**Kick-off: remote control robot cat**

Our pet range has no cat, and the shops want one for Christmas: a toy robot cat on wheeled paws, for children from four up, played with indoors on hard floors. It is a middle-priced toy. We plan for 100,000 a year, put together by hand on our own screwdriver lines, so no step may need adjusting by feel, and a lead must not fit the wrong socket.

What it does:
- Drives at 0.2 m/s, forwards and back, and turns.
- Sits down and gets up by itself, each within 5 s, and holds any pose without draining the battery.
- Obeys our existing 38 kHz infrared remote from any side, including its stop key.
- Reacts to a hand waved before its chest and to a stroke on its head. It makes sounds, and its eyes light up as hearts.
- The child can turn its head by hand.

Limits:
- Sitting, it goes complete into a gift box of 330 x 180 x 300 mm inside (length, width, height).
- Under 900 g, so that a small child can carry it.
- It runs on the protected 14500 cell of our other pets: 3.7 V, 0.6 Ah, 14.3 x 52 mm, with a lead and a two-way JST SM plug. The cell is charged outside the toy on its own USB lead. We want 0.8 hours of mixed play.

Abuse and safety:
- Children will wrench the legs and push the cat along by hand. Neither may strip a drive.
- The tail must stand a 90 N pull.
- EN 71-1 applies. Watch for fingers between moving parts. The battery may be reached only with a tool, and the screws must stay with their cover.
- No wires may show.

The remote and the charging lead exist already and are not part of this job.

# The design

**What getting up costs**

1. *Load case.* I plan on 780 g, or 7.65 N. If one pair of legs lifts everything while level, the front pair needs 7.65 N x 114.5 mm = 0.88 N m and the rear pair 7.65 N x 101.5 mm = 0.78 N m. This sizes the leg drives.

2. *Rigid, bent legs.* Powered knees would add four drives. Rolling paws let a rigid leg change the posture by swinging at the shoulder or hip alone. The pivots stand 110 mm apart.

3. *One drive for each pair.* A drive for each leg would allow more tricks, but one gearbox is about 43 mm wide and there are only 59 mm between the leg hubs. So one 6 mm hexagon shaft turns both front legs and another both rear legs.

**Strong legs that a child can wrench**

4. *Motor and ratio.* A 130-size motor drives a single-start worm and three spur stages: 24 x 3.36 x 3.73 x 3.36 = 1012 to 1. At 1 A this gives 0.0028 N m x 1012 x 0.36 = 1.02 N m, above the 0.88 needed, but only as a short peak; I rate the drive at 0.6 N m. Unloaded speed is 10,000 / 1012 = 9.9 rpm, or 59°/s. I plan on 55°/s for light loads and half of that under load.

5. *Holding.* The worm's thread climbs at 0.5 / 6 = 0.083, below a greased friction of about 0.1, so it holds a pose without current. The margin is small.

6. *Slip clutch.* This worm can't be driven backwards, so a wrenched leg would strip teeth. The output gear therefore rides on a 12-tooth clutch. Its spring, compressed 7 mm at 6.5 N/mm, presses with 46 N. I estimate slip at 0.8 to 1.2 N m, depending on friction. That may fall short of the 0.88 of the load case, so this has to be tested. If it slips too early, the spring must be stiffer, and the last pinion stronger to match.

7. *Load path at slip.*
   - Shaft, at its 5 mm clip groove: 16 x 1.2 N m / (π x 5³ mm³) = 49 MPa.
   - Hub pegs, if one leg takes everything: 1.2 N m / 8.1 mm / 4 = 37 N each.
   - Last pinion: 1.2 N m / 14.8 mm = 81 N, and 81 / (0.8 x 6.8 x 0.3) = 50 MPa at the tooth root. That is high for acetal, and the weakest of these three.

8. *Gear materials.* In the leg drives acetal and glass-filled nylon alternate, so no gear there runs on its own kind. The worm is brass.

9. *Angle sensing.* A hollow potentiometer sits on each shaft, after the clutch, so a slip doesn't lose the leg's angle. Its board floats on two posts and carries no gear load.

**Driving and turning**

10. *Motors in the front paws.* Driving the wheels from the torso would take a shaft or belt through the shoulder and round the bend. An N20 motor fits in the 48 mm paw, with 118 to 1 of spur gears. Loaded to 80 rpm, the 50 mm tyre runs at 0.21 m/s. The last gear ratchets over flutes on the spindle when the cat is pushed.

11. *Steering by speed difference.* Steered paws would need two more actuators. At 0.04 N m a wheel, the thrust is 1.6 N, and over the 109 mm track it gives 0.17 N m of turning moment. The rear wheels must then skid sideways. With the front legs upright, the weight lies about 50 mm behind the front axle. Rubber rear tyres (friction 0.8) would resist with 0.8 x 7.65 N x 50 mm = 0.31 N m. Hard acetal (about 0.2) resists with 0.08. So the front tyres are soft TPE and the rear ones acetal.

**Senses, power and wires**

12. *Senses.* The infrared receiver looks up out of the crown and ends flush with it, so it sees a remote that is held higher; the ears shade it from the two sides. A copper foil inside the back of the crown feels a stroke. Two emitters and two receivers watch for a hand, each through its own tube in an opaque chest window, so light can't leak across inside.

13. *Power.* The cell lies low in the belly, behind a cover with two captive screws. At an average of 0.7 A it lasts 0.6 / 0.7 = 0.86 h. Two leg motors at 1 A and two wheel motors at 0.5 A make 3 A, which sets the fuse and the cell's plug. The electronics come on top, so a stall of all four slightly overloads both until it is cut, after a second.

14. *Leads.* The wheel leads pass through the shoulder hubs beside the shaft and run down inside the legs. The head's leads pass through the hollow neck, pinched between two ribs so that turning the head doesn't pull on solder joints. Wheel, angle or power plugs that were alike could be swapped, so each plug has a number of ways that no other of its family has: the signal plugs 10, 8, 6, 5, 4, 3 and 2, the power plugs 4, 3 and 2. The wheel plugs are threaded through the hubs, so they take the smallest, two and three. The larger is 4.5 mm wide, and a window of 4.4 mm, which does for the smaller, would stop it. So the hub's window is 5.4 mm wide, and the leg's 5.6. The collar lamp's plug has five ways and is 6.5 mm wide; it comes down through a slot of 7.6 mm in the deck, as one of 5.6 mm would stop it.

**Making 100,000 a year**

- Shells, paws, wheels and gearbox cases: injection-moulded ABS, with walls mostly 1.6 to 2 mm. They part on their seams, and holes that cross a seam are split between both halves, which avoids side cores.
- Collar, badge, eye lenses and light guides: moulded polycarbonate.
- Tail: two halves in soft PVC on an ABS peg with a headed tang.
- Gears, clutches, bushes and hubs: moulded acetal or nylon.
- Worms: turned from brass bar. Cross shafts: sawn from drawn hexagon steel, then grooved.
- Clutch springs: coiled wire. Boards: FR4.
- Bought: motors, cell, speaker, switch, potentiometers, receiver, connectors, pins, clips, neck ring, touch foil and screws. Nearly all of the 99 screws are of two sizes, 2.6 x 8 and 2.2 x 6.5.

**Assembly and service**

1. Close the head round the neck; fit eyes and ears.
2. Fit collar, head, tail and chest window to the back shell.
3. Load the gearboxes, pressing each shaft home against its clutch spring.
4. Build the paws, then close the legs over them.
5. Screw switch and gearboxes into the belly shell, and press the legs on the shafts.
6. Fit the main board and plug in the leads. The head's lead is folded so that the back can be held 80 mm up meanwhile.
7. Close the torso with six screws from below; fit cell and cover.

For service, the same six screws open the torso. A leg comes off its shaft before the screws near its pivot can be reached.

**Check against the brief**

- Gift box: 295 x 157 x 265 mm sitting as drawn, which fits; to be checked again with the hips further back.
- The given cell: met, in a bay 52.2 mm long between its end ribs, 15.2 mm wide and 14.6 mm high.
- Under 900 g: 780 g estimated; to be weighed.
- 0.2 m/s: 0.21 by calculation; to be tested.
- Turning: missed as modelled. It works best with the front legs upright and fades as they reach forward. The modelled cat stands with them at 44° to the floor, its weight about 50 + 82 = 132 mm behind the front axle, so 0.2 x 7.65 N x 132 mm = 0.20 N m resists the 0.17. Getting up must end with them upright; then turning is to be tested.
- Up or down in 5 s: 2.2 s at full leg speed, 4.4 s at half, as modelled; to be worked out again for the new movements and tested under load.
- Holding a pose: to be tested, given the worm's small margin.
- 0.8 h: 0.86 h estimated; to be tested.
- Gestures, touch, sound and lights: the parts are provided; how surely they respond is to be tested.
- Remote from any side, stop key included: missed. The receiver ends flush with the crown, so it hardly sees a remote below the crown's height, and the ears shade it from the two sides. Its dome must rise clear of the crown, and one more receiver must look out from each side of the head, at the cost of two parts and their leads. Their seats in the head have to be worked out, and how three receivers share the head's lead, whose ten ways are all taken. Then the range is to be tested, above all from below the crown's height and from the sides.
- Head turned by hand: met, 30° each way.
- Wrenching and pushing: to be tested, above all the last pinion, which must be wider or of metal if it strips.
- Tail, 90 N: to be tested. One 2.2 mm screw takes 54 N of lift plus 72 N x 5.5 / 3.5 = 113 N from tipping.
- Battery access: met, as the cover needs a screwdriver and the screws' 2.2 mm thread can't pass its 1.9 mm holes. Hidden wires: met, as all leads run inside shells, hubs and neck.
- EN 71-1, apart from fingers: to be tested, the speaker's loudness included.
- Fingers: missed. Front and rear legs run in one plane and can close on each other, to 3 mm or less as the cat sits down, with up to 1.2 N m / 114.5 mm = 10 N at the front paw and more nearer the pivot. Every driven movement, sitting down included, must keep the two pairs 12 mm apart, room for a child's finger. With heels and hocks on the floor no reach of the front legs gives that, so the hips must move back; the box has 35 mm to spare for it. How far they must go, and with them the torso, the battery bay and the leads, has to be worked out.
- Leads that can't be swapped: met, as no two plugs of a family have the same number of ways. But the two front paws are alike, and so are the two gearboxes, so the final test must catch a motor or an angle board that was built in with its twin's lead.
- No adjusting by feel: to be tested on the line. The hexagon shafts set the legs' angles in steps of 60°.
- Cost: not costed.

I accept three more limits. Sitting, the cat rests on heels and hocks with its rear tyres off the floor, so it drives only when standing. Each pair of legs has its full swing only with the other pair clear. The wheels have no encoders, so distances are timed and vary with the battery.

The model that follows doesn't yet have the changes to hips, leg movements and receivers. All of them must be made before release, and the new movements tried with a finger probe.

design.py (build123d, millimetres) builds the pieces and their assembly, and ends with product, the parts list, where each made piece names the folder of its shop programs. Part 1 of 4:

FILE: design.py
"""Remote-controlled robot cat on wheeled paws, sitting."""

import math
from bisect import bisect
from collections import namedtuple
from functools import cache
from itertools import accumulate

from build123d import *


# ---- Skeleton. The torso's frame has its origin on the shoulder axis, x forward and z up; its seam is z = 0.
HIP_X = -110
LEG_Y = 54.5  # half the track
ARM_L, THIGH_L = 114.5, 101.5  # shoulder and hip to wheel axle
ARM_ANGLE, THIGH_ANGLE = 66, 43  # below the torso's x, sitting
ARM_RANGE, THIGH_RANGE = (-8, 142), (33, 185)  # likewise
LEG_SPEED = 55  # degrees a second
NECK_AT, NECK_LEAN = (14, 0, 37), 17
NECK_TURN = 30  # each way

# ---- Moulding and screws
WALL, THIN, RELIEF, GROOVE = 2.0, 1.6, 0.6, 0.8
DRAFT, TAPER = 0.75, 0.6  # of walls; of bores and seats
ROOT_R, CORNER_R = 0.8, 1  # roots of ribs and bosses that carry load, and inside corners of thin and of full walls
POST_R = 0.5  # roots of posts and ribs behind a face that shows, where more would sink
GATE_ROOM = 0.6  # beside a piece's gate, for what is left of it
LEDGE = 45  # the lower edge of a groove or recess in a steep flank leans out from the pull
Screw = namedtuple("Screw", "d length head high pilot clear boss well")
BIG = Screw(2.6, 8, 4.9, 2.16, 2.05, 2.9, 5.6, 5.5)
SMALL = Screw(2.2, 6.5, 4.2, 1.83, 1.75, 2.5, 4.8, 4.7)
CAPTIVE_L, CAPTIVE_NECK, WASHER_HEAD = 12, (1.6, 6.5), 6.5  # the battery cover's and the angle boards' screws
SEAT, NEST = 1.6, 0.8  # plastic under a screw's head; how far a boss enters its sleeve
PCB = 1.2


def even_sided(*rows):
    return tuple((x, -half, half, top, n) for x, half, top, n in rows)


# ---- Torso: x, half width, then height and fullness of the back and of the belly
TORSO = ((-147, 0, 0, 2.1, 0, 2.5), (-144, 16, 13, 2.1, 18, 2.5), (-134, 31, 24.5, 2.1, 35, 2.6), (-121, 39, 30.5, 2.1, 42.5, 2.8), (-105, 40.5, 32, 2.1, 45, 3),
         (-85, 37.5, 27.5, 2.1, 45.5, 3), (-62, 34.5, 23.5, 2.2, 45.5, 3), (-42, 36.5, 28, 2.1, 45.5, 3), (-26, 39.5, 38.5, 2, 45.5, 2.9), (-12, 41.3, 45, 2, 45, 2.8),
         (4, 42, 45.5, 2.1, 43, 2.6), (22, 38, 40.5, 2.2, 35.5, 2.4), (34, 29, 33, 2.3, 25, 2.3), (41.5, 15, 21, 2.3, 12.5, 2.3), (44, 0, 0, 2.3, 0, 2.3))
BACK = even_sided(*((x, half, top, n) for x, half, top, n, _, _ in TORSO))
BELLY = even_sided(*((x, half, top, n) for x, half, _, _, top, n in TORSO))
FLANK = 38.7  # flat sides at shoulders and hips
SADDLE = ((-129, 17, 8), (-108, 21.5, 60), (-86, 25, 40), (-68, 32.5, 25), (-48, 33, 40), (-26, 30.5, 60), (2, 31, 4))  # half of its edge, from above
WITHERS = ((-53, 13, 4), (-33, 23.5, 20), (-15, 25))  # half of the recess in it
SPINE = ((-124, -104, 7), (-100, -88, 6), (-85, -77, 4.5))  # plates on the rump: from, to, half width
SHIELD_HALF, SHIELD_DEEP, SHIELD_R = 18, 16.5, 21  # on the chest: half width, and depth and radius of its lower edge
CHEST_PANEL = ((37.5, 0), (39.3, 17.5), (35, 26, 10), (27, 30.3, 20), (-8, 31, 3))  # half of its edge, from below
TORSO_SCREWS = tuple(((x, side * y), z) for x, y, z in ((25.5, 22.5, 5), (-55, 26, 0), (-130, 19, 2)) for side in (1, -1))  # place, and height of the joint
WINDOW = ((29, -3), (29, 11, 4), (10, 11, 4), (10, 5.5))  # half of it: y, z
WINDOW_FLANGE, WINDOW_BACK, WINDOW_WALL, BADGE_SEAT = (-29.8, 0.05, 29.8, 12.6, 1), 28, 3.5, 1.8
OPTICS_Y, OPTICS_Z, OPTICS_D, OPTICS_BORE = (15.3, 23.3), 5.8, 6.4, 4.8
BADGE_D, BADGE_X, BADGE_FRONT, BADGE_PEG = 20, 41, 47.5, 6.5
CHEST_BOARD_X, CHEST_BOARD = 30.1, (-25.2, -3, 25.2, 11)
CHEST_SCREWS = ((-9.5, 6), (9.5, 6))
BAY_X, BAY_L, BAY_W, BAY_TOP, BAY_LEDGE = HIP_X / 2, 56.8, 15.2, -29, -43.6  # for a protected 14500 cell
COVER_END, COVER_SCREWS = BAY_L / 2 + 1.8, ((BAY_X + 21, -13), (BAY_X - 21, 13))
CUP_D, CUP_SEAT, CUP_TOP, CUP_HOLE = 7.2, -43.3, -42.1, 1.9  # sunk seats of the cover's screws; the hole is narrower than their thread
CELL_D, CELL_L = 14.3, 52
POCKET_Y, POCKET_W, POCKET_END, POCKET_TOP, POCKET_WINDOW = -12.5, 7.2, BAY_X + 11, -34, 8  # beside the cell, for its plug
CELL_SOCKET_X, CELL_SOCKET, CELL_PLUG = BAY_X - 13, (13.5, 6.5, 7), (6, 5.4, 4.6)  # JST SM: mouth; length, width and height of each half
PORT_Y, PORT_FLOOR, PORT_SEAT, PORT_PITCH = 15.5, -41.5, -34.7, 15  # the switch
MAIN_BOARD, MAIN_Z = (-94, -19, -16, 19), 11.8
MAIN_SCREWS = ((BAY_X - 8, 0), (BAY_X + 8, 0))

# ---- Tail: heading from x, then straights and arcs (length, radius, turn)
TAIL_AT, TAIL_HEADING, TAIL_D, TAIL_TIP = (-138.5, 28.8), 143, 11, 12.6
TAIL_START, TAIL_STRAIGHT, TAIL_ARCS = 4.5, 15, ((34, 53), (23, 110))
TAIL_LINE = ((-2.35, 4.7), (-1.65, 4.7), (-1.6, 6.5), (-2.4, 6.5))  # section of the panel line on the inside of its curve
STUB_TOP, STUB_D, BALL_D, PEG_D = 24.5, 11, 9, 7
TANG_D, TANG_L, TANG_HEAD = 6, 13, 8.2

# ---- Neck, along its own axis
DECK, COLLAR_TOP = -10, 1
DECK_WALL, COLLAR_TUBE = 2.8, 25.6
COLLAR_SCREWS = tuple((x, side * y) for x, y in ((11, 18.5), (-21, 15)) for side in (1, -1))
COLLAR = ((DECK, -2, 36, 34), (-3, -1.2, 32.8, 31.7), (COLLAR_TOP, -0.5, 29.6, 29.4))  # z, centre, half length, half width
NECK_RING, NECK_FLOOR = 28, (1.35, 5.2)
NECK_D, NECK_BORE, SPIGOT_D, SPIGOT_FLAT, NECK_FLANGE = 28, 28.3, 22, 10.3, (36, 5.6, 7.6)
O_RING = (25, 2)
NECK_LUG, NECK_SCREWS = (22.5, 3), ((0, -7), (0, 7))
DECK_SLOTS = (*((at, (4, 3)) for at in (*NECK_SCREWS, *COLLAR_SCREWS)), ((0, 0), (12.6, 7.2)), ((16.3, 0), (4.4, 7.6)))  # place and size
LEAD_GRIP = (12, 0.55)  # height of the two ribs that pinch the head's leads, and their gap
LAMP_BOARD, LAMP_PITCH = (26, 10), 20
COLLAR_LAMP = (18.5, -6.4)

# ---- Head, drawn with x up, y to its right and z forward: height, half width, then depth of the skull, and depth and fullness of the face
HEAD = ((5, 30, 29, 30, 2), (8, 36.5, 34.5, 36.5, 2.1), (14, 44, 40.5, 42, 2.1), (24, 51.5, 47, 47.5, 2.1), (36, 55.5, 51, 49.5, 2.2), (48, 56, 52, 48, 2.3),
        (60, 54, 50.5, 44, 2.35), (72, 48.5, 46, 37.5, 2.3), (83, 40, 38, 29.5, 2.2), (92, 28, 27.5, 20, 2.1), (97.5, 14, 14, 10, 2), (99.3, 0, 0, 0, 2))
FACE = even_sided(*((x, half, deep, n) for x, half, _, deep, n in HEAD))
SKULL = even_sided(*((x, half, deep, 2) for x, half, deep, _, _ in HEAD))
CHIN_RING, CROWN_FLAT = (33.5, 5.6), 95.4
MUZZLE_Z = 35
MUZZLE = even_sided((17, 0, 0, 2), (19.5, 12, 13, 2), (26, 20, 21.5, 2), (35, 22.5, 26, 2), (43, 19.5, 25, 2), (48.5, 11, 15, 2), (50.5, 0, 0, 2))
NOSE = ((37.6, 0, 1.6), (45.2, 8.2, 2), (46.2, 0, 16), (45.2, -8.2, 2))
MOUTH = ((38.6, 0.9), (33.5, 0.9, 4), (31.5, 7, 5), (33, 11.8, 4), (36.5, 12.6))
WHISKERS = (((36.3, 37), (34.7, 22)), ((30.2, 36), (31.3, 21.5)), ((24.4, 32.5), (27.2, 19.5)))
BROW = ((77.4, 42.5), (80.2, 37.5), (80, 33), (82.6, 22), (85.4, 11, 50))
NAPE = ((88, 32), (74, 21, 20), (56, 18, 40), (36, 18, 12), (26, 0, 12))  # half of the panel line on the skull
TEMPLES = (((63, 51.3), (51, 49.7)), ((41, 47.8), (25.6, 44.8, 20), (12, 35.5)))
CREST = (88.5, 95.5, 1.4)
LASH = ((71, 13.5), (77.5, 20, 14), (78, 33, 14), (69, 42.6, 10), (66.5, 44.2), (66.8, 48), (64.6, 44.6), (63, 44.6), (61.8, 48.6), (60.5, 42), (66, 30))
EYE_AT, EYE_UP, EYE_OUT = (59, 26, 36.4), 22, 22  # centre and tilt of its seat
EYE_RIM = ((-9, -19, 1.5), (5, -17.6, 17), (17.6, -7, 16), (17.6, 9, 16), (7, 19.4, 16), (-7, 18.4, 16), (-17, 6, 16), (-15.8, -8, 20))
LENS_D, LENS_H, RIM_H = 29, (2.9, 4.6), (1.2, 2.6)
LENS_LUGS, LENS_LUG = (0, 90, 270), (16, 3, 1)  # under the rim; reach, width and height
HEART = ((-9.5, 0, 1), (0.5, 10, 8), (7.8, 7.6, 4.6), (8, 2.4, 4.6), (4.6, 0))  # half of the lit window
DIFFUSER, HEART_HOLLOW = (24, 1.2), ((-6.8, 0, 1), (1, 7.9, 5), (6.1, 6.4, 3), (6.2, 3.2, 3), (2.8, 0))
EYE_LAMP_Z = 24
HEAD_SCREWS = tuple((x, side * y) for x, y in ((46, 48.5), (84, 22)) for side in (1, -1))
SPEAKER_X, SPEAKER_Z, SPEAKER_D, CLAMP_Y = 48, -44.5, 36, 23
GRILLE = ((-10, 8), (-5, 12), (0, 13), (5, 12), (10, 8))  # slots: offset, half length
EYE_IR_D = 4  # the remote's receiver in the crown
TOUCH_BOARD, TOUCH_AT = (26, 16), (78, -22)
FOIL = (84, -14, 93, 14)  # inside the skull
EAR = ((60, 48, 52.5, 4, 4), (68, 40, 54, 6, 7), (80, 28, 55.5, 7.5, 9.5), (92, 17.5, 56.5, 7.5, 10.5), (102, 19.5, 55.5, 7, 9.5), (112, 29.5, 53, 5.5, 7),
       (118.5, 37.5, 49, 3.5, 4), (121, 43.5, 43.5, 0, 0))
EAR_FRONT = tuple((x, y0, y1, deep, 2.8) for x, y0, y1, deep, _ in EAR)
EAR_BACK = tuple((x, y0, y1, deep, 2.3) for x, y0, y1, _, deep in EAR)
SCOOP, SCOOP_Z = ((70, 40), (98, 44.8, 20), (108.5, 40, 4), (98.5, 30, 20), (82, 21.5)), 3.2
EAR_SCREW, TONGUE = (94, 48.8), 2.5
EAR_TONGUE = ((85, 33), (71, 46), (80, 51.5, 3), (98, 52.5, 3), (98, 40, 3))

# ---- Legs, drawn for the right side with x from the pivot to the wheel, y forward and z outward.
# Rows: x, rear and front edge, then height and fullness of the outer shell and height of the inner one.
Leg = namedtuple("Leg", "length rows seam cap bar hood notch screws grooves vents inner_grooves plates cuffs")
SHANK_GROOVE = (((59.5, -21.5), (71, -22.5, 30), (83, -27)), 2.4)
ARM = Leg(ARM_L,
          rows=((-24.5, 0, 0, 0, 2.2, 0), (-22, -12, 12, 7, 2.2, 11), (-12, -21.5, 20, 13, 2.3, 18), (0, -25, 22, 15.5, 2.4, 20), (14, -27, 17.5, 16, 2.5, 18),
                (28, -28.5, 8.5, 15, 2.6, 11),
                (40, -30, 0, 13.2, 2.8, 8.8), (52, -31, -4.5, 11.8, 3, 9.8), (66, -32, -7, 11, 3, 10.5), (80, -29.5, -6.5, 11, 3, 10.5), (97, -22.5, -2, 11, 3, 10.5)),
          seam=(4.5, 20, 60), cap=(47, -17), bar=50, hood=(-7, 2, 3), notch=212, screws=((-15, -6), (27, -11), (83, -16.5)),
          grooves=((((-26, -1.5), (-15, 0, 14), (-1, 13.5), (7.5, 11.5), (10, 25)), 3.4), (((8.5, 8), (9.5, -6, 20), (19, -18), (18, -31)), 1.2),
                   SHANK_GROOVE),
          vents=((((22, 10.4), (26, 7.9)), 1.5), (((20.6, 8.1), (24.6, 5.6)), 1.5),
                 (((-11, -13), (-15.5, -16.5)), 1.6), (((-7.5, -16), (-12, -19.3)), 1.6), (((-4, -19), (-8, -21.7)), 1.6)),
          inner_grooves=(SHANK_GROOVE,),
          plates=(),
          cuffs=(((36.5, 8), (41.5, 8), (42.5, -12), (37.5, -12)), ((47.5, 4), (55, 4), (52.5, -12), (47.5, -12)), ((32, -14), (42, -14), (42.5, -36), (34, -36)),
                 ((48.5, -24), (56, -24), (57, -36), (48.5, -36))))
THIGH = Leg(THIGH_L,
            rows=((-25, 1, 1, 0, 2, 0), (-22.5, -10, 13, 7, 2, 9), (-13, -20, 24, 16, 2, 15), (2, -25, 29, 23, 2.1, 17), (16, -26, 25, 24, 2.2, 15),
                  (29, -27, 16, 21, 2.4, 10),
                  (38, -37, 6, 17, 2.6, 8.3), (47, -44.5, -6, 13.7, 3, 8.3), (56, -46, -16, 12, 3, 9.5), (66, -42.7, -16, 11, 3, 10.5), (76, -38.3, -11.5, 11, 3, 10.5),
                  (89, -25, -5, 11, 3, 10.5)),
            seam=(7.5, 20, 62), cap=(55.5, -34), bar=70, hood=(0, 0, 2.5), notch=213, screws=((-15, 6), (30, -7), (74, -23.5)),
            grooves=((((-27, -0.5), (0.5, -1.5), (0.5, -9.5, 6), (13.5, -9.5, 6), (13.5, -1.5), (27, -2), (41.5, -13.5), (52, -6)), 3.2),
                     (((66.5, -32), (80, -24.5)), 2.6)),
            vents=(),
            inner_grooves=(),
            plates=(((-22, 14), (-6, 20.5, 30), (11, 22.5), (13, 34), (-26, 34)), ((31, -33), (37, -23.5), (44, -26), (45, -50), (31, -50))),
            cuffs=())
LEG_FACE = 39.3  # the flat that runs beside the torso
CAP_D, CAP_RING, CAP_TOP, CAP_H, CAP_BAR = 16, 21, 12.5, 1.6, (6, 2.2)
PAW_R, PAW_WALL, TYRE_R, TYRE_W, RIM_R, PAW_GAP = 24, 1.7, 25, 5.4, 22.2, 3.2
TYRE_STRETCH, RING_GRIP = 0.015, 0.08  # of the soft front tyre, whose crown grows by 0.3; of the hard rear one
HOOD_R, HOOD_ROOM, HOOD_FLAT, HOOD_EYE = 29, 26.4, 17.5, (36.2, 34.4)
SHUT_OFF = 3.5  # lean of the hood's lip, along which the mould's halves shut on each other
TOE_R, TOE_BACK, TOE_SEAT = 29.8, 7, -2
DOME_SCREW_R, DOME_SCREW_A, DOME_PAD, DOME_BOSS = 19.3, 53.5, -14, -8.4

# ---- Leg hubs and cross shafts
SHAFT_AF, SHAFT_L, HEX_FIT, HEX_GRIP = 6, 88, 0.1, 0.06  # the bushes slip on; clutch, hubs and sensor are pressed on
HUB_D, HUB_FLANGE, HUB_IN, HUB_PILOT, HUB_PITCH, HUB_LUG = 20, 25, 29.6, 10.4, 7.4, (16, 3)
PEG_CIRCLE, HUB_PEG, PEG_SLOT = 16.2, 3, (3.6, 3.12)  # four pegs drive the leg; their holes are radial slots, so the pilot alone centres it
HUB_LAND = 7  # its hexagon is parallel this far, and drafted beyond
HUB_WINDOW = (5.25, -2.7, 8.15, 2.7, 1)  # passes the larger of the wheel motors' plugs
HUB_FAN, COLLAR_RIB, RIB = 40, (31.7, 33.3), 1.1
STOP_X, STOP_MARGIN = (13.2, 18.7), 5

# ---- Leg gearbox, drawn round the output with the shaft along z: 24 x 3.36 x 3.73 x 3.36 = 1012 to 1
Stage = namedtuple("Stage", "module pinion wheel way")
STAGES = (Stage(0.8, 11, 37, 190), Stage(0.6, 11, 41, 230), Stage(0.5, 11, 37, -22))  # from the output back to the worm wheel
SHIFT, PLAY = 0.3, 0.1  # pinions plus, wheels minus; each tooth is thinned by PLAY modules
WORM_MODULE, WORM_WHEEL, WORM_D, WORM_L, WORM_GAP, WORM_MESH, MOTOR_TILT = 0.5, 24, 6, 8, 2.5, 7, 15
CASE_H, CASE_END, CASE_EDGE, HUMP = 13, 23.1, 1.2, (19.6, 18.4)
CASE_SCREWS, CASE_LUG = ((-36.3, -2.8), (-15.3, -36.2), (19.2, -4.6)), (-26, -17, 18.2)
PIN_D, PIN_FOOT, PIN_L, RUN = 2, -10, 24, 0.2
BUSH_D, BUSH_FLANGE, BUSH_L, BUSH_Z = 10, 12.2, 5.8, (9.6, -15)
CLIP_GROOVE, CLIP_D, CLIP_T, CLIP_Z = 5, 11, 0.7, (8.7, -21.5)
CLUTCH_R, CLUTCH_TEETH, CLUTCH_H, CLUTCH_FLANK = (7.5, 10.9), 12, 1.2, 42
CLUTCH_SEAT, CLUTCH_SLEEVE = 2.6, 9.6
SPRING_D, SPRING_WIRE, SPRING_COILS, SPRING_FREE, SPRING_L = 12.6, 1.3, 3, 22, 15
SENSOR_Z, SENSOR_BOARD, SENSOR_PITCH, SENSOR_HOLE = 16.5, (-15.5, -10, 15.5, 14), 22, 8
SENSOR_POST, SENSOR_SPIGOT, SENSOR_FLOAT = 6, 4, (0.35, 0.6)  # the board floats on two shouldered posts, so that it follows the shaft: radially, axially
M130_D, M130_FLATS, M130_L, M130_CAP, M130_BOSS, M130_SHAFT, M130_TAB = 20.1, 15.1, 25, 5, 6.1, (2, 9), (6.6, 3)

# ---- Wheel drive, drawn round the axle with x toward the shank: 3 x 3 x 3 x 4.36 = 118 to 1
PAW_MODULE, PAW_PINION, PAW_WHEEL, PAW_OUTPUT = 0.4, 11, 33, 48
PAW_LAST, PAW_RADII = -19.5, (13, 12.4, 11)  # where the last gear stands; how far from the axle the others and the motor do. The second's pinion clears the wheel gear
PAW_TOP, PAW_STEP, PAW_FACE = -5.3, 2.1, 1.6
PAW_PIN, AXLE = (1.5, 12, -16), (3, 24, -22)  # diameter, length, foot
PAW_RUN = 0.12  # on pins and axle
SPINDLE_D, SPINDLE_AF, SPINDLE_FOOT, SPINDLE_Z = 6.9, 5.4, 10, (-16.3, -11.6, 13, 18)
SPINDLE_LAND = 11.3  # its bore is parallel this far, and drafted beyond
WHEEL_GEAR_Z = (-15.2, -14.1)  # underside of its hub and of its teeth
WHEEL_GEAR_ROOM = 0.4  # round and under its teeth
FLUTE_D, FLUTES, FLUTE_DEEP, FLUTE_HALF = 7.4, 10, 0.5, 35  # the wheel gear ratchets over these at about 0.12 N m
BEAM_L, BEAM_T, BEAM_SLOT, BEAM_CATCH = 12.4, 0.7, 1, 0.35
PLATE_R, PLATE_SCREWS, PLATE_SEAT = 21.5, ((16.3, 138), (16.3, -138), (15.5, -85)), -11.4  # the first two go in through the dome
LEAD_X, LEAD_W = 18.8, 3  # the notch in the plate's rim
N20_D, N20_FLATS, N20_L, N20_SHAFT, N20_TAB = 12, 10, 15, (1, 4), (4, 1.2)
PINION_L = 2.6

# ---- Boards and their sockets
BOARD_HOLE, BOARD_CORNER, WIRE_PITCH = 2.4, 1.5, 2.5
LAMP_WIRES, CHEST_WIRES, SENSOR_WIRES = (0, 3.2), (0, 9), (0, 12)  # middle of each row of wire holes
CELL_WIRES, CELL_PITCH = (-42.2, 14.8), 3.6
TOUCH_WIRES, RECEIVER_WIRES, FOIL_WIRE = (0, -6), (0, 6), (8, 6)
# Each lead has a number of ways that no other of its family has, and fits no other socket
POWER_Y = 13.8  # JST PH, side entry: ways, x, and the edge that it faces
POWER_SOCKETS = {"front motor": (2, -21, -1), "switch": (3, -22, 1), "rear motor": (4, -86, 1)}
SIGNAL_SOCKETS = {"head": (10, -19, 0), "chest": (6, -25, -3.5), "collar": (5, -25, 5), "front angle": (4, -31, -3.5), "rear angle": (8, -91, -2.5),
                  "right wheel": (2, -31, -13), "left wheel": (3, -31, 13.5)}  # JST SH, top entry: ways, x, y
PLUG_GRIP = 0.02  # each side
POWER_MOUTH, POWER_PLUG, SIGNAL_PLUG = 4.4, (6.4, 2.8), (0.45, 6.3)  # where the wires leave each plug
POT_W, POT_H, POT_ROTOR, POT_PINS = 14, 3, 9, ((-4.5, 7.9), (0, -7.9), (4.5, 7.9))
SWITCH_TRAVEL, SWITCH_H, SWITCH_EARS = 3, 8, 0.5
RECEIVER_L = 7


# ================================================================ Forms
def sin(a):
    return math.sin(math.radians(a))


def cos(a):
    return math.cos(math.radians(a))


def tan(a):
    return math.tan(math.radians(a))


def polar(r, a, about=(0, 0)):
    return about[0] + r * cos(a), about[1] + r * sin(a)


def bearing(a, b):
    return math.degrees(math.atan2(b[1] - a[1], b[0] - a[0]))


def arch(x, y0, y1, n, foot, top, slope):
    """Half a section across X: it stands on z = foot from y0 to y1 and reaches top. n: 2 an ellipse, 3 full. slope is its draft."""
    y, half, high = (y0 + y1) / 2, (y1 - y0) / 2, top - foot
    lean, turns = min(slope * abs(high), 0.6 * half), [k * math.pi / 200 for k in range(201)]
    rise = [abs(math.sin(t)) ** (2 / n) if 0 < k < 200 else 0 for k, t in enumerate(turns)]
    fine = [Vector(x, y + (half - lean * r) * math.copysign(abs(math.cos(t)) ** (2 / n), math.cos(t)), foot + high * r) for t, r in zip(turns, rise)]
    run = [0, *accumulate((b - a).length for a, b in zip(fine, fine[1:]))]
    spots = [(bisect(run, s := run[-1] * k / 12) - 1, s) for k in range(1, 12)]
    points = [fine[0], *(fine[i] + (fine[i + 1] - fine[i]) * ((s - run[i]) / (run[i + 1] - run[i])) for i, s in spots), fine[-1]]
    ways = [Vector(0, -lean, way * high).normalized() * (run[-1] / 12) for way in (1, -1)]
    return Wire([Edge.make_spline(points, ways, parameters=list(range(13)), scale=False), Edge.make_line(points[-1], points[0])])


def stride(a, b):
    return math.hypot(b[0] - a[0], max(abs(v - u) for u, v in zip(a[1:4], b[1:4])))


def between(rows, column, s):
    """The row at which column has the value s."""
    i = min(max(bisect(column, s), 1), len(rows) - 1)
    return [u + (v - u) * (s - column[i - 1]) / (column[i] - column[i - 1]) for u, v in zip(rows[i - 1], rows[i])]


@cache
def flowing(rows, wall=0.0):
    """Many rows (x, y0, y1, height, n) on smooth curves through the given ones, or wall inside them. A row without height is a round end."""
    if wall:
        outer, inner = flowing(rows), []
        xs, most, least = [r[0] for r in outer], *((max, min) if wall > 0 else (min, max))
        first, last = rows[0][0] + wall * (not rows[0][3]), rows[-1][0] - wall * (not rows[-1][3])
        for k in range(301):
            x = first + (last - first) * (1 - cos(0.6 * k)) / 2
            lo, hi = max(x - abs(wall), xs[0]), min(x + abs(wall), xs[-1])
            near = [between(outer, xs, lo + (hi - lo) * (1 - cos(4.5 * j)) / 2) for j in range(41)]
            ball = [(r, math.copysign(math.sqrt(max(wall ** 2 - (r[0] - x) ** 2, 0)), wall)) for r in near]
            inner.append([x, most(r[1] + b for r, b in ball), least(r[2] - b for r, b in ball), least(r[3] - b for r, b in ball), near[20][4]])
        return inner
    steps = [stride(a, b) for a, b in zip(rows, rows[1:])]
    rates = [[(v - u) / h for u, v in zip(a, b)] for a, b, h in zip(rows, rows[1:], steps)]
    ends = [rate if row[3] else [0, *(1.1 * r for r in rate[1:])] for row, rate in ((rows[0], rates[0]), (rows[-1], rates[-1]))]
    slopes = [ends[0], *([(p * k + q * h) / (h + k) for p, q in zip(a, b)] for a, b, h, k in zip(rates, rates[1:], steps, steps[1:])), ends[1]]
    return [[(1 + 2 * t) * (1 - t) ** 2 * a + t * (1 - t) ** 2 * h * p + t * t * (3 - 2 * t) * b + t * t * (t - 1) * h * q
             for a, b, p, q in zip(rows[k], rows[k + 1], slopes[k], slopes[k + 1])]
            for k, h in enumerate(steps) for t in (i / 30 for i in range(30))] + [list(rows[-1])]


def seam_z(seam, x):
    """A leg's seam lies lower at the pivot and climbs to z = 0 along the leg."""
    return -seam[0] * min(max((seam[2] - x) / (seam[2] - seam[1]), 0), 1) if seam else 0


@cache
def hull(rows, wall=0.0, side=1, seam=None):
    """A smooth half body along X on one side of the seam, which it passes a little. With wall: what lies so far inside it (outside, if negative)."""
    fine = [r for r in flowing(rows, wall) if r[3] > 1.5 and r[2] - r[1] > 3]
    run = [0, *accumulate(stride(a, b) for a, b in zip(fine, fine[1:]))]
    count = min(max(round(run[-1] / 7), 14), 30)
    cuts = [between(fine, run, run[-1] * k / (count - 1)) for k in range(count)]
    near = [(cuts[max(k - 1, 0)], cuts[min(k + 1, count - 1)]) for k in range(count)]
    steep = [min(math.hypot(1, max(abs(b[1] - a[1]), abs(b[2] - a[2])) / (b[0] - a[0])), 4) for a, b in near]
    return Solid.make_loft([arch(x, y0, y1, n, seam_z(seam, x) - side * (0.7 + 0.15 * wall), seam_z(seam, x) + side * high, tan(1.5) * s)
                            for (x, y0, y1, high, n), s in zip(cuts, steep)])


def roof(rows, at, wall=WALL, side=1, seam=None):
    """The height of a shell's inside over a place."""
    fine = flowing(rows, wall)
    x, y0, y1, high, n = between(fine, [r[0] for r in fine], at[0])
    return seam_z(seam, x) + side * high * max(1 - abs((2 * at[1] - y0 - y1) / (y1 - y0)) ** n, 0) ** (1 / n)


def outline(points, grow=0.0, z=0.0):
    """A closed wire through corners (x, y) or (x, y, radius), grown all round."""
    corners = [(Vector(p[0], p[1], z), p[2] if len(p) > 2 else 0) for p in points]
    if sum(a.cross(b).Z for (a, _), (b, _) in zip(corners, corners[1:] + corners[:1])) < 0:
        corners.reverse()
    runs = []
    for (a, before), (b, r), (c, after) in zip(corners[-1:] + corners[:-1], corners, corners[1:] + corners[:1]):
        u, v = (b - a).normalized(), (c - b).normalized()
        m, n, turn = Vector(u.Y, -u.X), Vector(v.Y, -v.X), math.atan2(u.cross(v).Z, u.dot(v))
        reach = min(r * abs(math.tan(turn / 2)), (b - a).length * (0.48 if before else 0.9), (c - b).length * (0.48 if after else 0.9))
        r = reach / math.tan(turn / 2) if reach else 0
        runs.append((b - u * reach + m * grow, b - u * reach - m * r + (m + n).normalized() * (r + grow),
                     b + v * reach + n * grow) if reach else (b + (m + n) * (grow / (1 + m.dot(n))),))
    edges = []
    for this, following in zip(runs, runs[1:] + runs[:1]):
        if len(this) > 1:
            edges.append(Edge.make_three_point_arc(*this))
        edges.append(Edge.make_line(this[-1], following[0]))
    return Wire(edges)


def prism(points, z0, z1, draft=0.0, grow=0.0):
    """The outline at z0, carried to z1; it widens on the way by draft, or narrows if that is negative."""
    if not draft:
        return Solid.extrude(Face(outline(points, grow, z0)), (0, 0, z1 - z0))
    return Solid.make_loft([outline(points, grow, z0), outline(points, grow + abs(z1 - z0) * tan(draft), z1)], ruled=True)


def box(x0, y0, x1, y1, r=0):
    return (x0, y0, r), (x1, y0, r), (x1, y1, r), (x0, y1, r)


def centred(at, size, r=0):
    return box(at[0] - size[0] / 2, at[1] - size[1] / 2, at[0] + size[0] / 2, at[1] + size[1] / 2, r)


def hexagon(flats):
    return tuple(polar(flats / 2 / cos(30), 60 * k) for k in range(6))


def flipped(points):
    return tuple((p[0], -p[1], *p[2:]) for p in points)


def whole(half):
    """An outline from its half at +y."""
    return (*half, *flipped([p for p in half if p[1]][::-1]))


def band(line, width):
    """The outline of a strip along a line of corners."""
    sides = ([], [])
    for k, p in enumerate(line):
        a, b, c = (Vector(*q[:2]) for q in (line[max(k - 1, 0)], p, line[min(k + 1, len(line) - 1)]))
        u, v = ((b - a) if k else (c - b)).normalized(), ((c - b) if k < len(line) - 1 else (b - a)).normalized()
        for side, way in zip(sides, (1, -1)):
            q = b + Vector(u.Y + v.Y, -u.X - v.X) * (way * width / 2 / (1 + u.dot(v)))
            side.append((q.X, q.Y, p[2] + math.copysign(width / 2, way * u.cross(v).Z) if len(p) > 2 else 0))
    return (*sides[0], *sides[1][::-1])


def sills(body, points, side, grow=-0.1):
    """Fill the crevice behind the lower wall of a groove or recess with this outline, where that wall would stand on a steep flank as a feather edge."""
    pull, runs = Vector(0, 0, side), []

    def rim(edge, t):
        """The skin over a place on the outline, the way out of the outline there, and how steeply the skin falls that way."""
        at, normal = max(body.find_intersection_points(Axis(edge @ t, pull)), key=lambda hit: hit[0].dot(pull), default=(None, pull))
        out = (edge % t).cross(Vector(0, 0, 1))
        return at, out, out.dot(normal)

    def section(at, out, past):
        at, ramp = at + Vector(0, 0, 1).cross(out) * past, out + pull / tan(LEDGE)
        low, high = at - ramp * GROOVE, at + ramp * GROOVE
        return Wire.make_polygon([low, high, Vector(high.X, high.Y, -side * 13), Vector(low.X, low.Y, -side * 13)])

    for edge in outline(points, grow).edges():
        if rim(edge, 0.5)[2] > cos(LEDGE - 5):
            if runs and (runs[-1][-1] @ 1 - edge @ 0).length + (runs[-1][-1] % 1 - edge % 0).length < 0.01:
                runs[-1].append(edge)
            else:
                runs.append([edge])
    paths = [(path := Wire(run), 2 + int(path.length / 3)) for run in runs]
    return [Solid.make_loft([section(*rim(path, k / count)[:2], 0.4 * (2 * k / count - 1)) for k in range(count + 1)]) for path, count in paths]


def turned(profile, at=(0, 0)):
    """A solid of revolution from corners (r, z) or (r, z, radius)."""
    return Pos(*at) * Solid.revolve(Face(Plane.XZ * outline(profile)), 360, Axis.Z)


def cone(at, z0, z1, d, draft=DRAFT):
    """d across at z0, and wider by draft toward z1."""
    return turned(((0, z0), (d / 2, z0), (d / 2 + abs(z1 - z0) * tan(draft), z1), (0, z1)), at)


def rooted(half, top, floor, r=ROOT_R, draft=DRAFT):
    """One flank of a rib or boss, as corners (across, z): half wide at its top, and flared where it runs into the floor."""
    way = math.copysign(1, floor - top)
    foot, sunk = half + abs(floor - top) * tan(draft), floor + 0.05 * way
    return (half, top), (foot, sunk, r), (foot + 1.2 * r, sunk), (foot + 1.2 * r, floor + 0.5 * way)


def boss(at, top, floor, d, r=ROOT_R, draft=DRAFT):
    flank = rooted(d / 2, top, floor, r, draft)
    return turned(((0, top), *flank, (0, flank[-1][1])), at)


def ball(r, at=(0, 0, 0)):
    return Pos(*at) * Solid.make_sphere(r)


def pilot(at, z0, z1, screw):
    """The hole in which a screw cuts its thread, with a lead-in."""
    r, way = screw.pilot / 2, math.copysign(1, z1 - z0)
    return turned(((0, z0), (r + 0.3, z0), (r, z0 + 0.3 * way), (r - abs(z1 - z0) * tan(TAPER), z1), (0, z1)), at)


def pin_seat(at, floor, mouth, d, grip=4.5):
    """Grips a steel pin at its foot, and opens from there to the mouth. The piece that closes over the pin keeps it in."""
    r = d * (1 - 0.012) / 2
    return turned(((0, floor), (r, floor), (r, floor + grip), (r + (mouth - floor - grip) * tan(TAPER), mouth), (0, mouth)), at)


def sleeve(at, z0, z1, screw):
    """The tube that carries a screw's head from the outside at z1 down to the boss that it meets at z0."""
    return cone(at, z0 - math.copysign(NEST, z1 - z0), z1, screw.well + 2.7)


def well(at, z0, z1, screw):
    """The hollow of a sleeve: socket for the boss, clearance hole, and the screw's way in."""
    way, nest, clear, wide = math.copysign(1, z1 - z0), screw.boss / 2 + 0.1, screw.clear / 2, screw.well / 2
    return turned(((0, z0 - way * NEST), (nest + 0.15, z0 - way * NEST), (nest, z0), (clear, z0), (clear, z0 + way * SEAT), (wide, z0 + way * SEAT),
                   (wide + abs(z1 - z0) * tan(0.6), z1), (0, z1)), at)


def past_seam(side, seam=None):
    """All that lies on that side of the seam."""
    line = ((-200, -seam[0]), (seam[1], -seam[0]), (seam[2], 0), (200, 0)) if seam else ((-200, 0), (200, 0))
    return Plane.XZ * prism((*line, (200, side * 150), (-200, side * 150)), -150, 150)


def teeth(module, count, shift=0.0, play=PLAY):
    """The face of an involute gear of 20 degrees with a tooth on +x."""
    pitch = module * count / 2
    base, tip, root = pitch * cos(20), pitch + module * (1 + shift), pitch - module * (1.25 - shift)
    involute = lambda r: math.tan(a := math.acos(min(base / r, 1))) - a
    half = lambda r: math.degrees((math.pi / 2 + 2 * shift * tan(20) - play) / count + involute(pitch) - involute(r))
    flank = [(r := max(base, root) + (tip - max(base, root)) * f, half(r)) for f in (0, 0.4, 1)]
    edges = []
    for a in (360 * k / count for k in range(count)):
        rise, fall = [polar(r, a - h) for r, h in flank], [polar(r, a + h) for r, h in flank[::-1]]
        feet = [polar(root, a + h) for h in (-half(root), half(root), 360 / count - half(root))]
        edges += [Edge.make_three_point_arc(*rise), Edge.make_line(rise[2], fall[0]), Edge.make_three_point_arc(*fall), Edge.make_line(feet[1], feet[2])]
        edges += [Edge.make_line(feet[0], rise[0]), Edge.make_line(fall[2], feet[1])] if root < base else []
    return Face(Wire(edges))


def toothed(z0, z1, *gear):
    return Solid.extrude(Pos(0, 0, z0) * teeth(*gear), (0, 0, z1 - z0))


def meshed(angle, way, count, other):
    """The angle of a gear with other teeth that stands in that direction from a gear of count teeth at this angle."""
    return way + 180 + 180 / other + (way - angle) * count / other


CUT, KEEP = Mode.SUBTRACT, Mode.INTERSECT
NECK = Pos(*NECK_AT) * Rot(0, NECK_LEAN, 0)


# ================================================================ Torso
PIVOTS = ((0, ARM_RANGE), (HIP_X, THIGH_RANGE))
LUGS = tuple((x, side * CASE_LUG[2]) for x in (CASE_LUG[0], HIP_X - CASE_LUG[0]) for side in (1, -1))
LUG_SEAT = CASE_LUG[1] - 2.5
PORT_SCREWS = tuple((BAY_X + end * PORT_PITCH / 2, PORT_Y) for end in (1, -1))
PORT, SWITCH_SLOT = centred((BAY_X, PORT_Y), (12.6, 7.2), 2), centred((BAY_X, PORT_Y), (7, 4), 0.5)


def flanks(wall, side):
    """What the flat sides take off the torso."""
    return [Plane.YZ * prism(((y * (FLANK - wall + 5 * tan(1)), -5 * side), (y * (FLANK - wall - 60 * tan(1)), 60 * side), (y * 60, 60 * side), (y * 60, -5 * side)),
                             -160, 60) for y in (1, -1)]


def over_deck(wall):
    """What the collar's flat seat takes off the back."""
    return NECK * prism(box(-55, -60, 60, 60), DECK - wall, 60)


def hub_holes():
    return [Plane.XZ * cone((x, 0), -70, 70, HUB_D + 0.3, 0) for x, _ in PIVOTS]


def window_outline():
    """Its upright edges lean, since the back shell's core forms them."""
    half = [(y - (1 if y > 20 else -1) * z * tan(3), z, *r) for y, z, *r in WINDOW]
    return (*half, *((-y, *rest) for y, *rest in half[::-1]))


def badge_hole():
    return Plane.YZ * cone((0, 0), 36, 80, BADGE_D + 0.3, 0)


def window_notch():
    return Plane.YZ * prism(window_outline(), 30, 80)


def collar_ribs(side):
    """Second bearing of each leg hub, braced to the flank: it takes the pull on a leg."""
    half, (inner, outer) = 12 if side > 0 else 15.5, COLLAR_RIB
    return [prism(box(x - half, y * inner, x + half, y * outer), 0, side * 50, 0.5) for x, _ in PIVOTS for y in (1, -1)]


def collar_braces(side):
    return [prism(box(x + dx - RIB / 2, y * (COLLAR_RIB[1] - 0.8), x + dx + RIB / 2, y * (FLANK - 1)), 0, side * 50, 0.5)
            for x, _ in PIVOTS for y in (1, -1) for dx in (-11.1, 0, 11.1)]


def leg_stops():
    """Posts that the hubs' lugs meet just beyond the legs' travel."""
    posts, (reach, half) = [], HUB_LUG
    for x, (first, last) in PIVOTS:
        for end, rise in ((-1, first - STOP_MARGIN), (1, 180 - last - STOP_MARGIN)):
            top = min(STOP_X[0] * tan(rise) - half / cos(rise), reach * sin(rise) - half * cos(rise))
            posts += [prism(box(x + end * STOP_X[0], y * (HUB_IN - 0.2), x + end * STOP_X[1], y * (COLLAR_RIB[0] + 0.2)), top, -50, 0.5) for y in (1, -1)]
    return posts


def make_back_shell():
    tail = (TAIL_AT[0], 0)
    with BuildPart() as room:
        add(hull(BACK, WALL))
        add(cone(tail, STUB_TOP - 3, 8, STUB_D - 2 * WALL, 4))
        add([*flanks(WALL, 1), over_deck(DECK_WALL)], mode=CUT)
        fillet(room.faces().filter_by(Plane(NECK))[0].edges(), CORNER_R)
        add([cone(at, z, 50, BIG.boss) for at, z in TORSO_SCREWS], mode=CUT)
        fillet(room.edges(Select.NEW), POST_R)
        add(collar_ribs(1), mode=CUT)
        fillet(room.edges(Select.NEW).filter_by_position(Axis.X, 2 * HIP_X, HIP_X / 2), POST_R)  # the shoulders' ribs end in the deck's rounded corner
        add(collar_braces(1), mode=CUT)
    with BuildPart() as panels:
        add([prism(whole(SADDLE), 0, 60, -1), prism(box(30, -SHIELD_HALF, 60, SHIELD_HALF), 0, 30, -1)])
        add(prism(whole(WITHERS), 0, 60, 1, -0.5), mode=CUT)
        add(hull(BACK, -RELIEF), mode=KEEP)
    with BuildPart() as spine:
        add([prism(box(x0, -half, x1, half, 2.5), 18, 45, -3) for x0, x1, half in SPINE])
        add(hull(BACK, -1.9), mode=KEEP)
    with BuildPart() as shell:
        add(hull(BACK))
        add(panels.part)
        add([spine.part, cone(tail, STUB_TOP, 8, STUB_D, 5)])
        add([*flanks(0, 1), over_deck(0), past_seam(-1)], mode=CUT)
        add(room.part, mode=CUT)
        add([*hub_holes(), window_notch(), badge_hole()], mode=CUT)
        add([pilot(at, z, min(roof(BACK, at), deck_z(at[0]) - DECK_WALL) - 0.2, BIG) for at, z in TORSO_SCREWS], mode=CUT)
        add([NECK * cone((0, 0), DECK - 0.6, DECK + 1, SPIGOT_D - 0.1, 25), prism(peg_outline(0.05), STUB_TOP - 1.2, STUB_TOP + 1)], mode=CUT)  # seats of neck and tail
        add([*(prism(hole, 15, 40) for hole in deck_holes()), cone(tail, 15, 40, SMALL.clear, 0)], mode=CUT)
    return shell.part


def deck_z(x):
    return NECK_AT[2] + DECK / cos(NECK_LEAN) - (x - NECK_AT[0]) * tan(NECK_LEAN)


def deck_holes():
    """Slots for the slanting screws of neck and collar, and for the plugs of the head and of the collar's lamp."""
    return [centred((NECK_AT[0] + x * cos(NECK_LEAN) + (DECK - DECK_WALL / 2) * sin(NECK_LEAN), y), size, 1.4) for (x, y), size in DECK_SLOTS]


def peg_outline(grow=0.0):
    x, r = TAIL_AT[0], PEG_D / 2 + grow
    return (x - r, -r, r), (x + r - 0.6, -r), (x + r - 0.6, r), (x - r, r, r)


def cover_outline():
    (x0, _), (x1, y1) = COVER_SCREWS
    end, side, wide, ear = COVER_END, BAY_W / 2 + 1.8, POCKET_Y - POCKET_W / 2 - 1.8, CUP_D / 2 + 1
    return ((BAY_X - end, wide, ear), (x0 + ear, wide, ear), (x0 + ear, -side), (BAY_X + end, -side, 2), (BAY_X + end, side, 2),
            (x1 + ear, side), (x1 + ear, y1 + ear, ear), (x1 - ear, y1 + ear, ear), (x1 - ear, side), (BAY_X - end, side, 2))


def bay_outline():
    return box(BAY_X - BAY_L / 2, -BAY_W / 2, BAY_X + BAY_L / 2, BAY_W / 2, 2)


def pocket_outline():
    """The cell's lead comes in round the rear end of the wall between bay and pocket."""
    rear, inner, outer = BAY_X - BAY_L / 2 + 0.2, POCKET_Y + POCKET_W / 2, POCKET_Y - POCKET_W / 2
    return (rear, -3), (rear, outer, 3), (POCKET_END, outer, 0.5), (POCKET_END, inner, 0.5), (rear + 5, inner), (rear + 5, -3)


def pocket_window():
    """The main board's lead comes down through it, with its socket."""
    return box(POCKET_END - POCKET_WINDOW - 0.2, POCKET_Y - POCKET_W / 2 + 0.1, POCKET_END - 0.6, POCKET_Y + POCKET_W / 2 - 0.1, 0.4)


def socket_ribs():
    """Grip that socket at its sides and ends; it is pulled out of them to unplug the cell."""
    length, width, height = CELL_SOCKET
    x0, x1, edge = CELL_SOCKET_X + PLUG_GRIP, CELL_SOCKET_X + length - PLUG_GRIP, POCKET_W / 2 + 0.5
    return [*(prism(box(x - RIB / 2, POCKET_Y + side * (width / 2 - PLUG_GRIP), x + RIB / 2, POCKET_Y + side * edge), POCKET_TOP, POCKET_TOP - height / 2)
              for x in (x0 + 3, x1 - 3) for side in (1, -1)),
            *(prism(box(x, POCKET_Y - edge, x + RIB, POCKET_Y + edge), POCKET_TOP, POCKET_TOP - deep) for x, deep in ((x0 - RIB, 1.1), (x1, 2.5)))]


def cell_ribs():
    """Hold the cell by its ends."""
    return [prism(box(BAY_X + end * (CELL_L / 2 + 0.1), -0.6, BAY_X + end * BAY_L, 0.6), BAY_TOP, -50, -TAPER) for end in (1, -1)]

def make_belly_shell():
    thread = CUP_SEAT + CAPTIVE_NECK[1]
    with BuildPart() as fittings:
        add([prism(bay_outline(), BAY_TOP + 1.5, -50, DRAFT, 1.5), prism(cover_outline(), BAY_LEDGE + THIN, -50, DRAFT, THIN)])
        add([prism(pocket_outline(), POCKET_TOP + 1.5, -50, DRAFT, 1.4), prism(box(BAY_X - 9, 8, BAY_X + 9, 21, 2), PORT_FLOOR + 1.8, -50, DRAFT)])
        add([prism(box(x - RIB / 2, y * 1.1, x + RIB / 2, y * 2.2), LUG_SEAT - 4, -50, 0.5) for x, y in LUGS])  # webs brace the gearboxes' posts
        add([cone(at, z, -50, d) for at in COVER_SCREWS for z, d in ((CUP_TOP + THIN, CUP_D + 2 * THIN), (CUP_SEAT + CAPTIVE_L + 1, BIG.boss))])
        add([*(cone(at, PORT_SEAT, -50, SMALL.boss) for at in PORT_SCREWS), *(cone(at, LUG_SEAT, -50, BIG.boss) for at in LUGS),
             *(cone(at, MAIN_Z, BAY_TOP, 6.2) for at in MAIN_SCREWS)])
        add([*(sleeve(at, z, -50, BIG) for at, z in TORSO_SCREWS), *collar_ribs(-1), *collar_braces(-1)])
        add(leg_stops())
    with BuildPart() as room:
        add(hull(BELLY, WALL, -1))
        add(flanks(WALL, -1), mode=CUT)
        add(fittings.part, mode=CUT)
    with BuildPart() as panel:
        add(prism(whole(CHEST_PANEL), -6, -60, 1))
        add(hull(BELLY, RELIEF, -1), mode=CUT)
        add(sills(hull(BELLY, 0, -1), whole(CHEST_PANEL), -1, -0.05), mode=CUT)
    with BuildPart() as shield:
        add(prism(box(30, -SHIELD_HALF, 60, SHIELD_HALF), 0.2, -30, -1))
        add(Plane.YZ * cone((0, SHIELD_R - SHIELD_DEEP), 20, 60, 2 * SHIELD_R, 0), mode=KEEP)
        add(hull(BELLY, -RELIEF, -1), mode=KEEP)
    with BuildPart() as shell:
        add(hull(BELLY, 0, -1))
        add(panel.part, mode=CUT)
        add([shield.part, prism(cover_outline(), BAY_LEDGE + 1.2, BAY_LEDGE - 0.8, -2, 1.4)])  # a low rim frames the cover
        add([*flanks(0, -1), past_seam(1)], mode=CUT)
        add(room.part, mode=CUT)
        add(fittings.part & prism(box(-150, -40, 50, 40), 0, 20))
        add([*hub_holes(), badge_hole(), *(well(at, z, -50, BIG) for at, z in TORSO_SCREWS)], mode=CUT)
        add([prism(bay_outline(), BAY_TOP, -50, DRAFT) - cell_ribs(), prism(PORT, PORT_FLOOR, -50, 2)], mode=CUT)
        add([prism(cover_outline(), BAY_LEDGE, -50, DRAFT, 0.15), prism(SWITCH_SLOT, -45, -38), *(cone(at, MAIN_Z - 8, BAY_TOP - 1, 3.4, 0.6) for at in MAIN_SCREWS)], mode=CUT)
        add([prism(centred((BAY_X + COVER_END, 0), (2 * GATE_ROOM, 6)), BAY_LEDGE, -50, DRAFT),  # notches for the gates of cover and badge
             prism(centred((BADGE_X - 0.8, 0), (4, 4)), -BADGE_D / 2 - GATE_ROOM, 0, DRAFT)], mode=CUT)
        add([prism(pocket_outline(), POCKET_TOP, -50, DRAFT) - socket_ribs(), prism(pocket_window(), POCKET_TOP, POCKET_TOP + 2)], mode=CUT)
        add([cone(at, z, -50, d) for at in COVER_SCREWS for z, d in ((CUP_TOP, CUP_D + 0.3), (thread, SMALL.clear))], mode=CUT)
        add([*(pilot(at, PORT_SEAT, PORT_SEAT - 6.5, SMALL) for at in PORT_SCREWS), *(pilot(at, thread, CUP_SEAT + CAPTIVE_L + 1, SMALL) for at in COVER_SCREWS),
             *(pilot(at, LUG_SEAT, roof(BELLY, at, side=-1) + 0.5, BIG) for at in LUGS), *(pilot(at, MAIN_Z, MAIN_Z - 9, SMALL) for at in MAIN_SCREWS)], mode=CUT)
    return shell.part


def make_battery_cover():
    with BuildPart() as cover:
        add(prism(cover_outline(), BAY_LEDGE, BAY_LEDGE - THIN, -2))
        add([prism(box(BAY_X - 20, y * 6.2, BAY_X + 20, y * 7.4), BAY_LEDGE, BAY_LEDGE + 2, -2) for y in (1, -1)])  # locating lips
        add([cone(at, CUP_TOP, BAY_LEDGE, CUP_D) for at in COVER_SCREWS])
        add([cone(at, z, -50, d, draft) for at in COVER_SCREWS for z, d, draft in ((CUP_SEAT, SMALL.well, DRAFT), (CUP_TOP, CUP_HOLE, 0))], mode=CUT)
    return cover.part


def window_reach():
    return Plane.YZ * prism(box(*WINDOW_FLANGE), WINDOW_BACK, 50, -TAPER)


def make_chest_window():
    """Opaque. Each emitter and each receiver looks out through a tube of its own, which stands on the board."""
    foot, optics, rim = CHEST_BOARD_X + PCB, [(side * y, OPTICS_Z) for y in OPTICS_Y for side in (1, -1)], OPTICS_BORE / 2 + RIB
    with BuildPart() as hollow:
        add(hull(BACK, WINDOW_WALL))
        add([Plane.YZ * cone(at, foot, 50, SMALL.boss) for at in CHEST_SCREWS], mode=CUT)
        add([Plane.YZ * prism(box(side * (OPTICS_Y[0] - rim - 0.6), OPTICS_Z - rim, side * 32, OPTICS_Z + rim, 2), foot, 50, DRAFT) for side in (1, -1)], mode=CUT)
    with BuildPart() as dimples:
        add([Plane.YZ * cone(at, 30, 50, OPTICS_D, 0) for at in optics])
        add(hull(BACK, 1.1), mode=CUT)
    with BuildPart() as window:
        add(Plane.YZ * prism(window_outline(), 30.2, 50, -TAPER, -0.08))
        add(hull(BACK, 0.2), mode=KEEP)
        add(hull(BACK, WALL + 0.1))  # the flange behind the back shell
        add(window_reach(), mode=KEEP)
        add(hollow.part, mode=CUT)
        add([dimples.part, Plane.YZ * cone((0, 0), BADGE_X, 50, BADGE_D + 0.3, 0)], mode=CUT)
        add(Plane.YZ * cone((0, 0), BADGE_X - BADGE_SEAT, BADGE_X, BADGE_D - 0.4, 0))
        add([Plane.YZ * cone((0, 0), 35, 50, BADGE_PEG + 0.25, 0), *(Plane.YZ * pilot(at, foot, BADGE_X - 1.4, SMALL) for at in CHEST_SCREWS)], mode=CUT)
        add([Plane.YZ * cone(at, foot, 50, OPTICS_BORE) for at in optics], mode=CUT)
    return window.part


def make_badge():
    r, high = BADGE_D / 2, BADGE_FRONT - BADGE_X
    with BuildPart() as badge:
        with BuildSketch(Plane.XZ):
            with BuildLine():
                Polyline((r - 0.1, high - 2.4), (r, 0), (r - 1.4, 0), (r - 1.5, high - 3.3))
                ThreePointArc((r - 1.5, high - 3.3), (r / 2, high - 2), (0, high - 1.5))
                Line((0, high - 1.5), (0, high))
                ThreePointArc((0, high), (r / 2, high - 0.5), (r - 0.1, high - 2.4))
            make_face()
        revolve(axis=Axis.Z)
        add(turned(((0, -2.4), (BADGE_PEG / 2 - 0.3, -2.4), (BADGE_PEG / 2, -2), (BADGE_PEG / 2, 0), (BADGE_PEG / 2 + 0.08, high - 1), (0, high - 1))))
        add(cone((0, 0), high - 1.5, -3, 3.8), mode=CUT)  # the lamp shines through the peg
    return badge.part


def collar_body(wall):
    rings = [Pos(x, 0, z - wall * (z > 0) - 0.5 * wall * (z == DECK)) * Wire([Edge.make_ellipse(a - wall * (z < 0) - 0.5 * wall * (z > 0),
                                                                                                b - wall * (z < 0) - 0.5 * wall * (z > 0))]) for z, x, a, b in COLLAR]
    return Solid.make_loft(rings)


def keyed_round(z0, z1, d, draft):
    """The neck's spigot with its flat."""
    return cone((0, 0), z0, z1, d, draft) - prism(box(-30, -20, SPIGOT_D / 2 - SPIGOT_FLAT - d / 2, 20), z0, z1, -draft)


def make_collar():
    """Its tube holds the neck's spigot; ribs take a knock on the head to four screws in the deck."""
    posts, z, ceiling = [(COLLAR_LAMP[0], y * LAMP_PITCH / 2) for y in (1, -1)], COLLAR_LAMP[1], COLLAR_TOP - WALL
    with BuildPart() as room:
        add(collar_body(WALL))
        add(cone((0, 0), DECK, COLLAR_TOP, COLLAR_TUBE), mode=CUT)
        add([Rot(0, 0, bearing((0, 0), at)) * prism(box(10, -THIN / 2, 45, THIN / 2), DECK, COLLAR_TOP, 0.6) for at in COLLAR_SCREWS], mode=CUT)
        fillet([edge for edge in room.edges() if edge.center().Z > DECK + 1], CORNER_R)
        add([*(boss(at, DECK, ceiling, BIG.boss) for at in COLLAR_SCREWS), *(boss(at, z, ceiling, SMALL.boss) for at in posts)], mode=CUT)
    with BuildPart() as collar:
        add(collar_body(0))
        add(room.part, mode=CUT)
        add([keyed_round(COLLAR_TOP, DECK, SPIGOT_D + 0.1, -TAPER), *(pilot(at, z, COLLAR_TOP - 1.5, SMALL) for at in posts),
             *(pilot(at, DECK, ceiling, BIG) for at in COLLAR_SCREWS)], mode=CUT)
    return collar.part


def make_neck():
    d, under, top = NECK_FLANGE
    foot, step, seat = DECK - 0.6, 3.6, O_RING[0] / 2
    with BuildPart() as neck:
        add(turned(((0, COLLAR_TOP), (seat - 0.02, COLLAR_TOP), (seat + 0.02, step), (NECK_D / 2 - 0.04, step), (NECK_D / 2, under), (d / 2, under), (d / 2 - 0.04, top),
                    (0, top))))
        add([keyed_round(COLLAR_TOP, foot, SPIGOT_D, -0.6), prism(box(-NECK_LUG[0], -NECK_LUG[1], -15, NECK_LUG[1]), under, top)])
        with BuildPart(mode=CUT):
            add(turned(((0, foot), (8.6, foot), (8.8, 2.4), (10.4, 2.4), (10.5, 5), (12, 5), (12.1, top), (0, top))))
            add([cone(at, 0, foot, BIG.boss) for at in NECK_SCREWS], mode=CUT)
        add([pilot(at, foot, 0, BIG) for at in NECK_SCREWS], mode=CUT)
    return neck.part


TAIL_AXIS = Plane((TAIL_AT[0], 0, TAIL_AT[1]), x_dir=(0, 1, 0), z_dir=(cos(TAIL_HEADING), 0, sin(TAIL_HEADING)))


def make_tail_peg():
    foot = STUB_TOP - 1.2
    with BuildPart() as peg:
        add(ball(BALL_D / 2, (TAIL_AT[0], 0, TAIL_AT[1])) & prism(box(-160, -10, -120, 10), STUB_TOP + 0.6, 40))
        add(prism(peg_outline(), foot, STUB_TOP + 2))
        add(TAIL_AXIS * cone((0, 0), 3, TANG_L, TANG_D, 0))
        add(TAIL_AXIS * cone((0, 0), TANG_L - 2.5, TANG_L + 0.5, TANG_HEAD, 0))
        add(pilot((TAIL_AT[0], 0), foot, TAIL_AT[1] + 2, SMALL), mode=CUT)
    return peg.part


def tail_stations():
    """Place and heading at the root, at the end of the straight and at the end of each arc, with each arc's centre."""
    at, heading = polar(TAIL_START, TAIL_HEADING, TAIL_AT), TAIL_HEADING
    stations = [(at, heading, None), (at := polar(TAIL_STRAIGHT, heading, at), heading, None)]
    for radius, turn in TAIL_ARCS:
        centre, heading = polar(radius, heading - 90, at), heading - turn
        stations.append((at := polar(radius, heading + 90, centre), heading, centre))
    return stations


def across(at, heading):
    return Plane((*at, 0), x_dir=(cos(heading + 90), sin(heading + 90), 0), z_dir=(cos(heading), sin(heading), 0))


def tail_body(wall):
    """Lying in the XY plane."""
    stations = tail_stations()
    (root, heading, _), path = stations[0], [Edge.make_line(polar(10.5 * bool(wall), TAIL_HEADING, stations[0][0]), stations[1][0])]
    for (a, way, _), (b, _, _) in zip(stations[1:], stations[2:]):
        path.append(Edge.make_tangent_arc(a, (cos(way), sin(way), 0), b))
    return Solid.sweep(Face(Wire.make_circle(TAIL_D / 2 - wall, across(tuple(path[0] @ 0)[:2], heading))),
                       Wire(path)) + across(*stations[-1][:2]) * ball(TAIL_TIP / 2 - wall)


@cache
def make_tail_right():
    stations, axis = tail_stations()[1:], across(TAIL_AT, TAIL_HEADING)
    with BuildPart() as tail:
        add(tail_body(0))
        add([axis * cone((0, 0), TAIL_START + a, TAIL_START + b, TAIL_D + d, 0) for a, b, d in ((0, 7, 1.8), (9, 11, 1.2), (12.6, 14.6, 1.2))])  # cuff and ribs
        add([tail_body(THIN), past_seam(-1)], mode=CUT)
        add([Solid.revolve(Face(across(at, heading) * outline(TAIL_LINE)), turn - short, Axis((*centre, 0), (0, 0, -1)))
             for (at, heading, _), (_, _, centre), (_, turn), short in zip(stations, stations[1:], TAIL_ARCS, (0, 14))], mode=CUT)
        add([axis * cone((0, 0), 0, TANG_L + 2.5, TANG_D + 0.06, 0), axis * cone((0, 0), TANG_L - 2.55, TANG_L + 0.55, TANG_HEAD + 0.06, 0)], mode=CUT)
    return tail.part


def make_tail_left():
    return mirror(make_tail_right(), Plane.XY)


# ================================================================ Head
UPRIGHT = Location(Plane((0, 0, 0), x_dir=(0, 0, 1), z_dir=(1, 0, 0)))  # the head's frame on the neck's
ON_NECK = UPRIGHT.inverse()
LAMP_POSTS = tuple((EYE_AT[0] + end * LAMP_PITCH / 2, side * (EYE_AT[1] - 2)) for side in (1, -1) for end in (1, -1))
TOUCH_POSTS = tuple((TOUCH_AT[0], side * LAMP_PITCH / 2) for side in (1, -1))


def eye_frame(side):
    normal = Vector(sin(EYE_UP), side * cos(EYE_UP) * sin(EYE_OUT), cos(EYE_UP) * cos(EYE_OUT))
    return Plane((EYE_AT[0], side * EYE_AT[1], EYE_AT[2]), x_dir=Vector(1, 0, 0) - normal * normal.X, z_dir=normal)


def sided(points, side):
    return points if side > 0 else flipped(points)
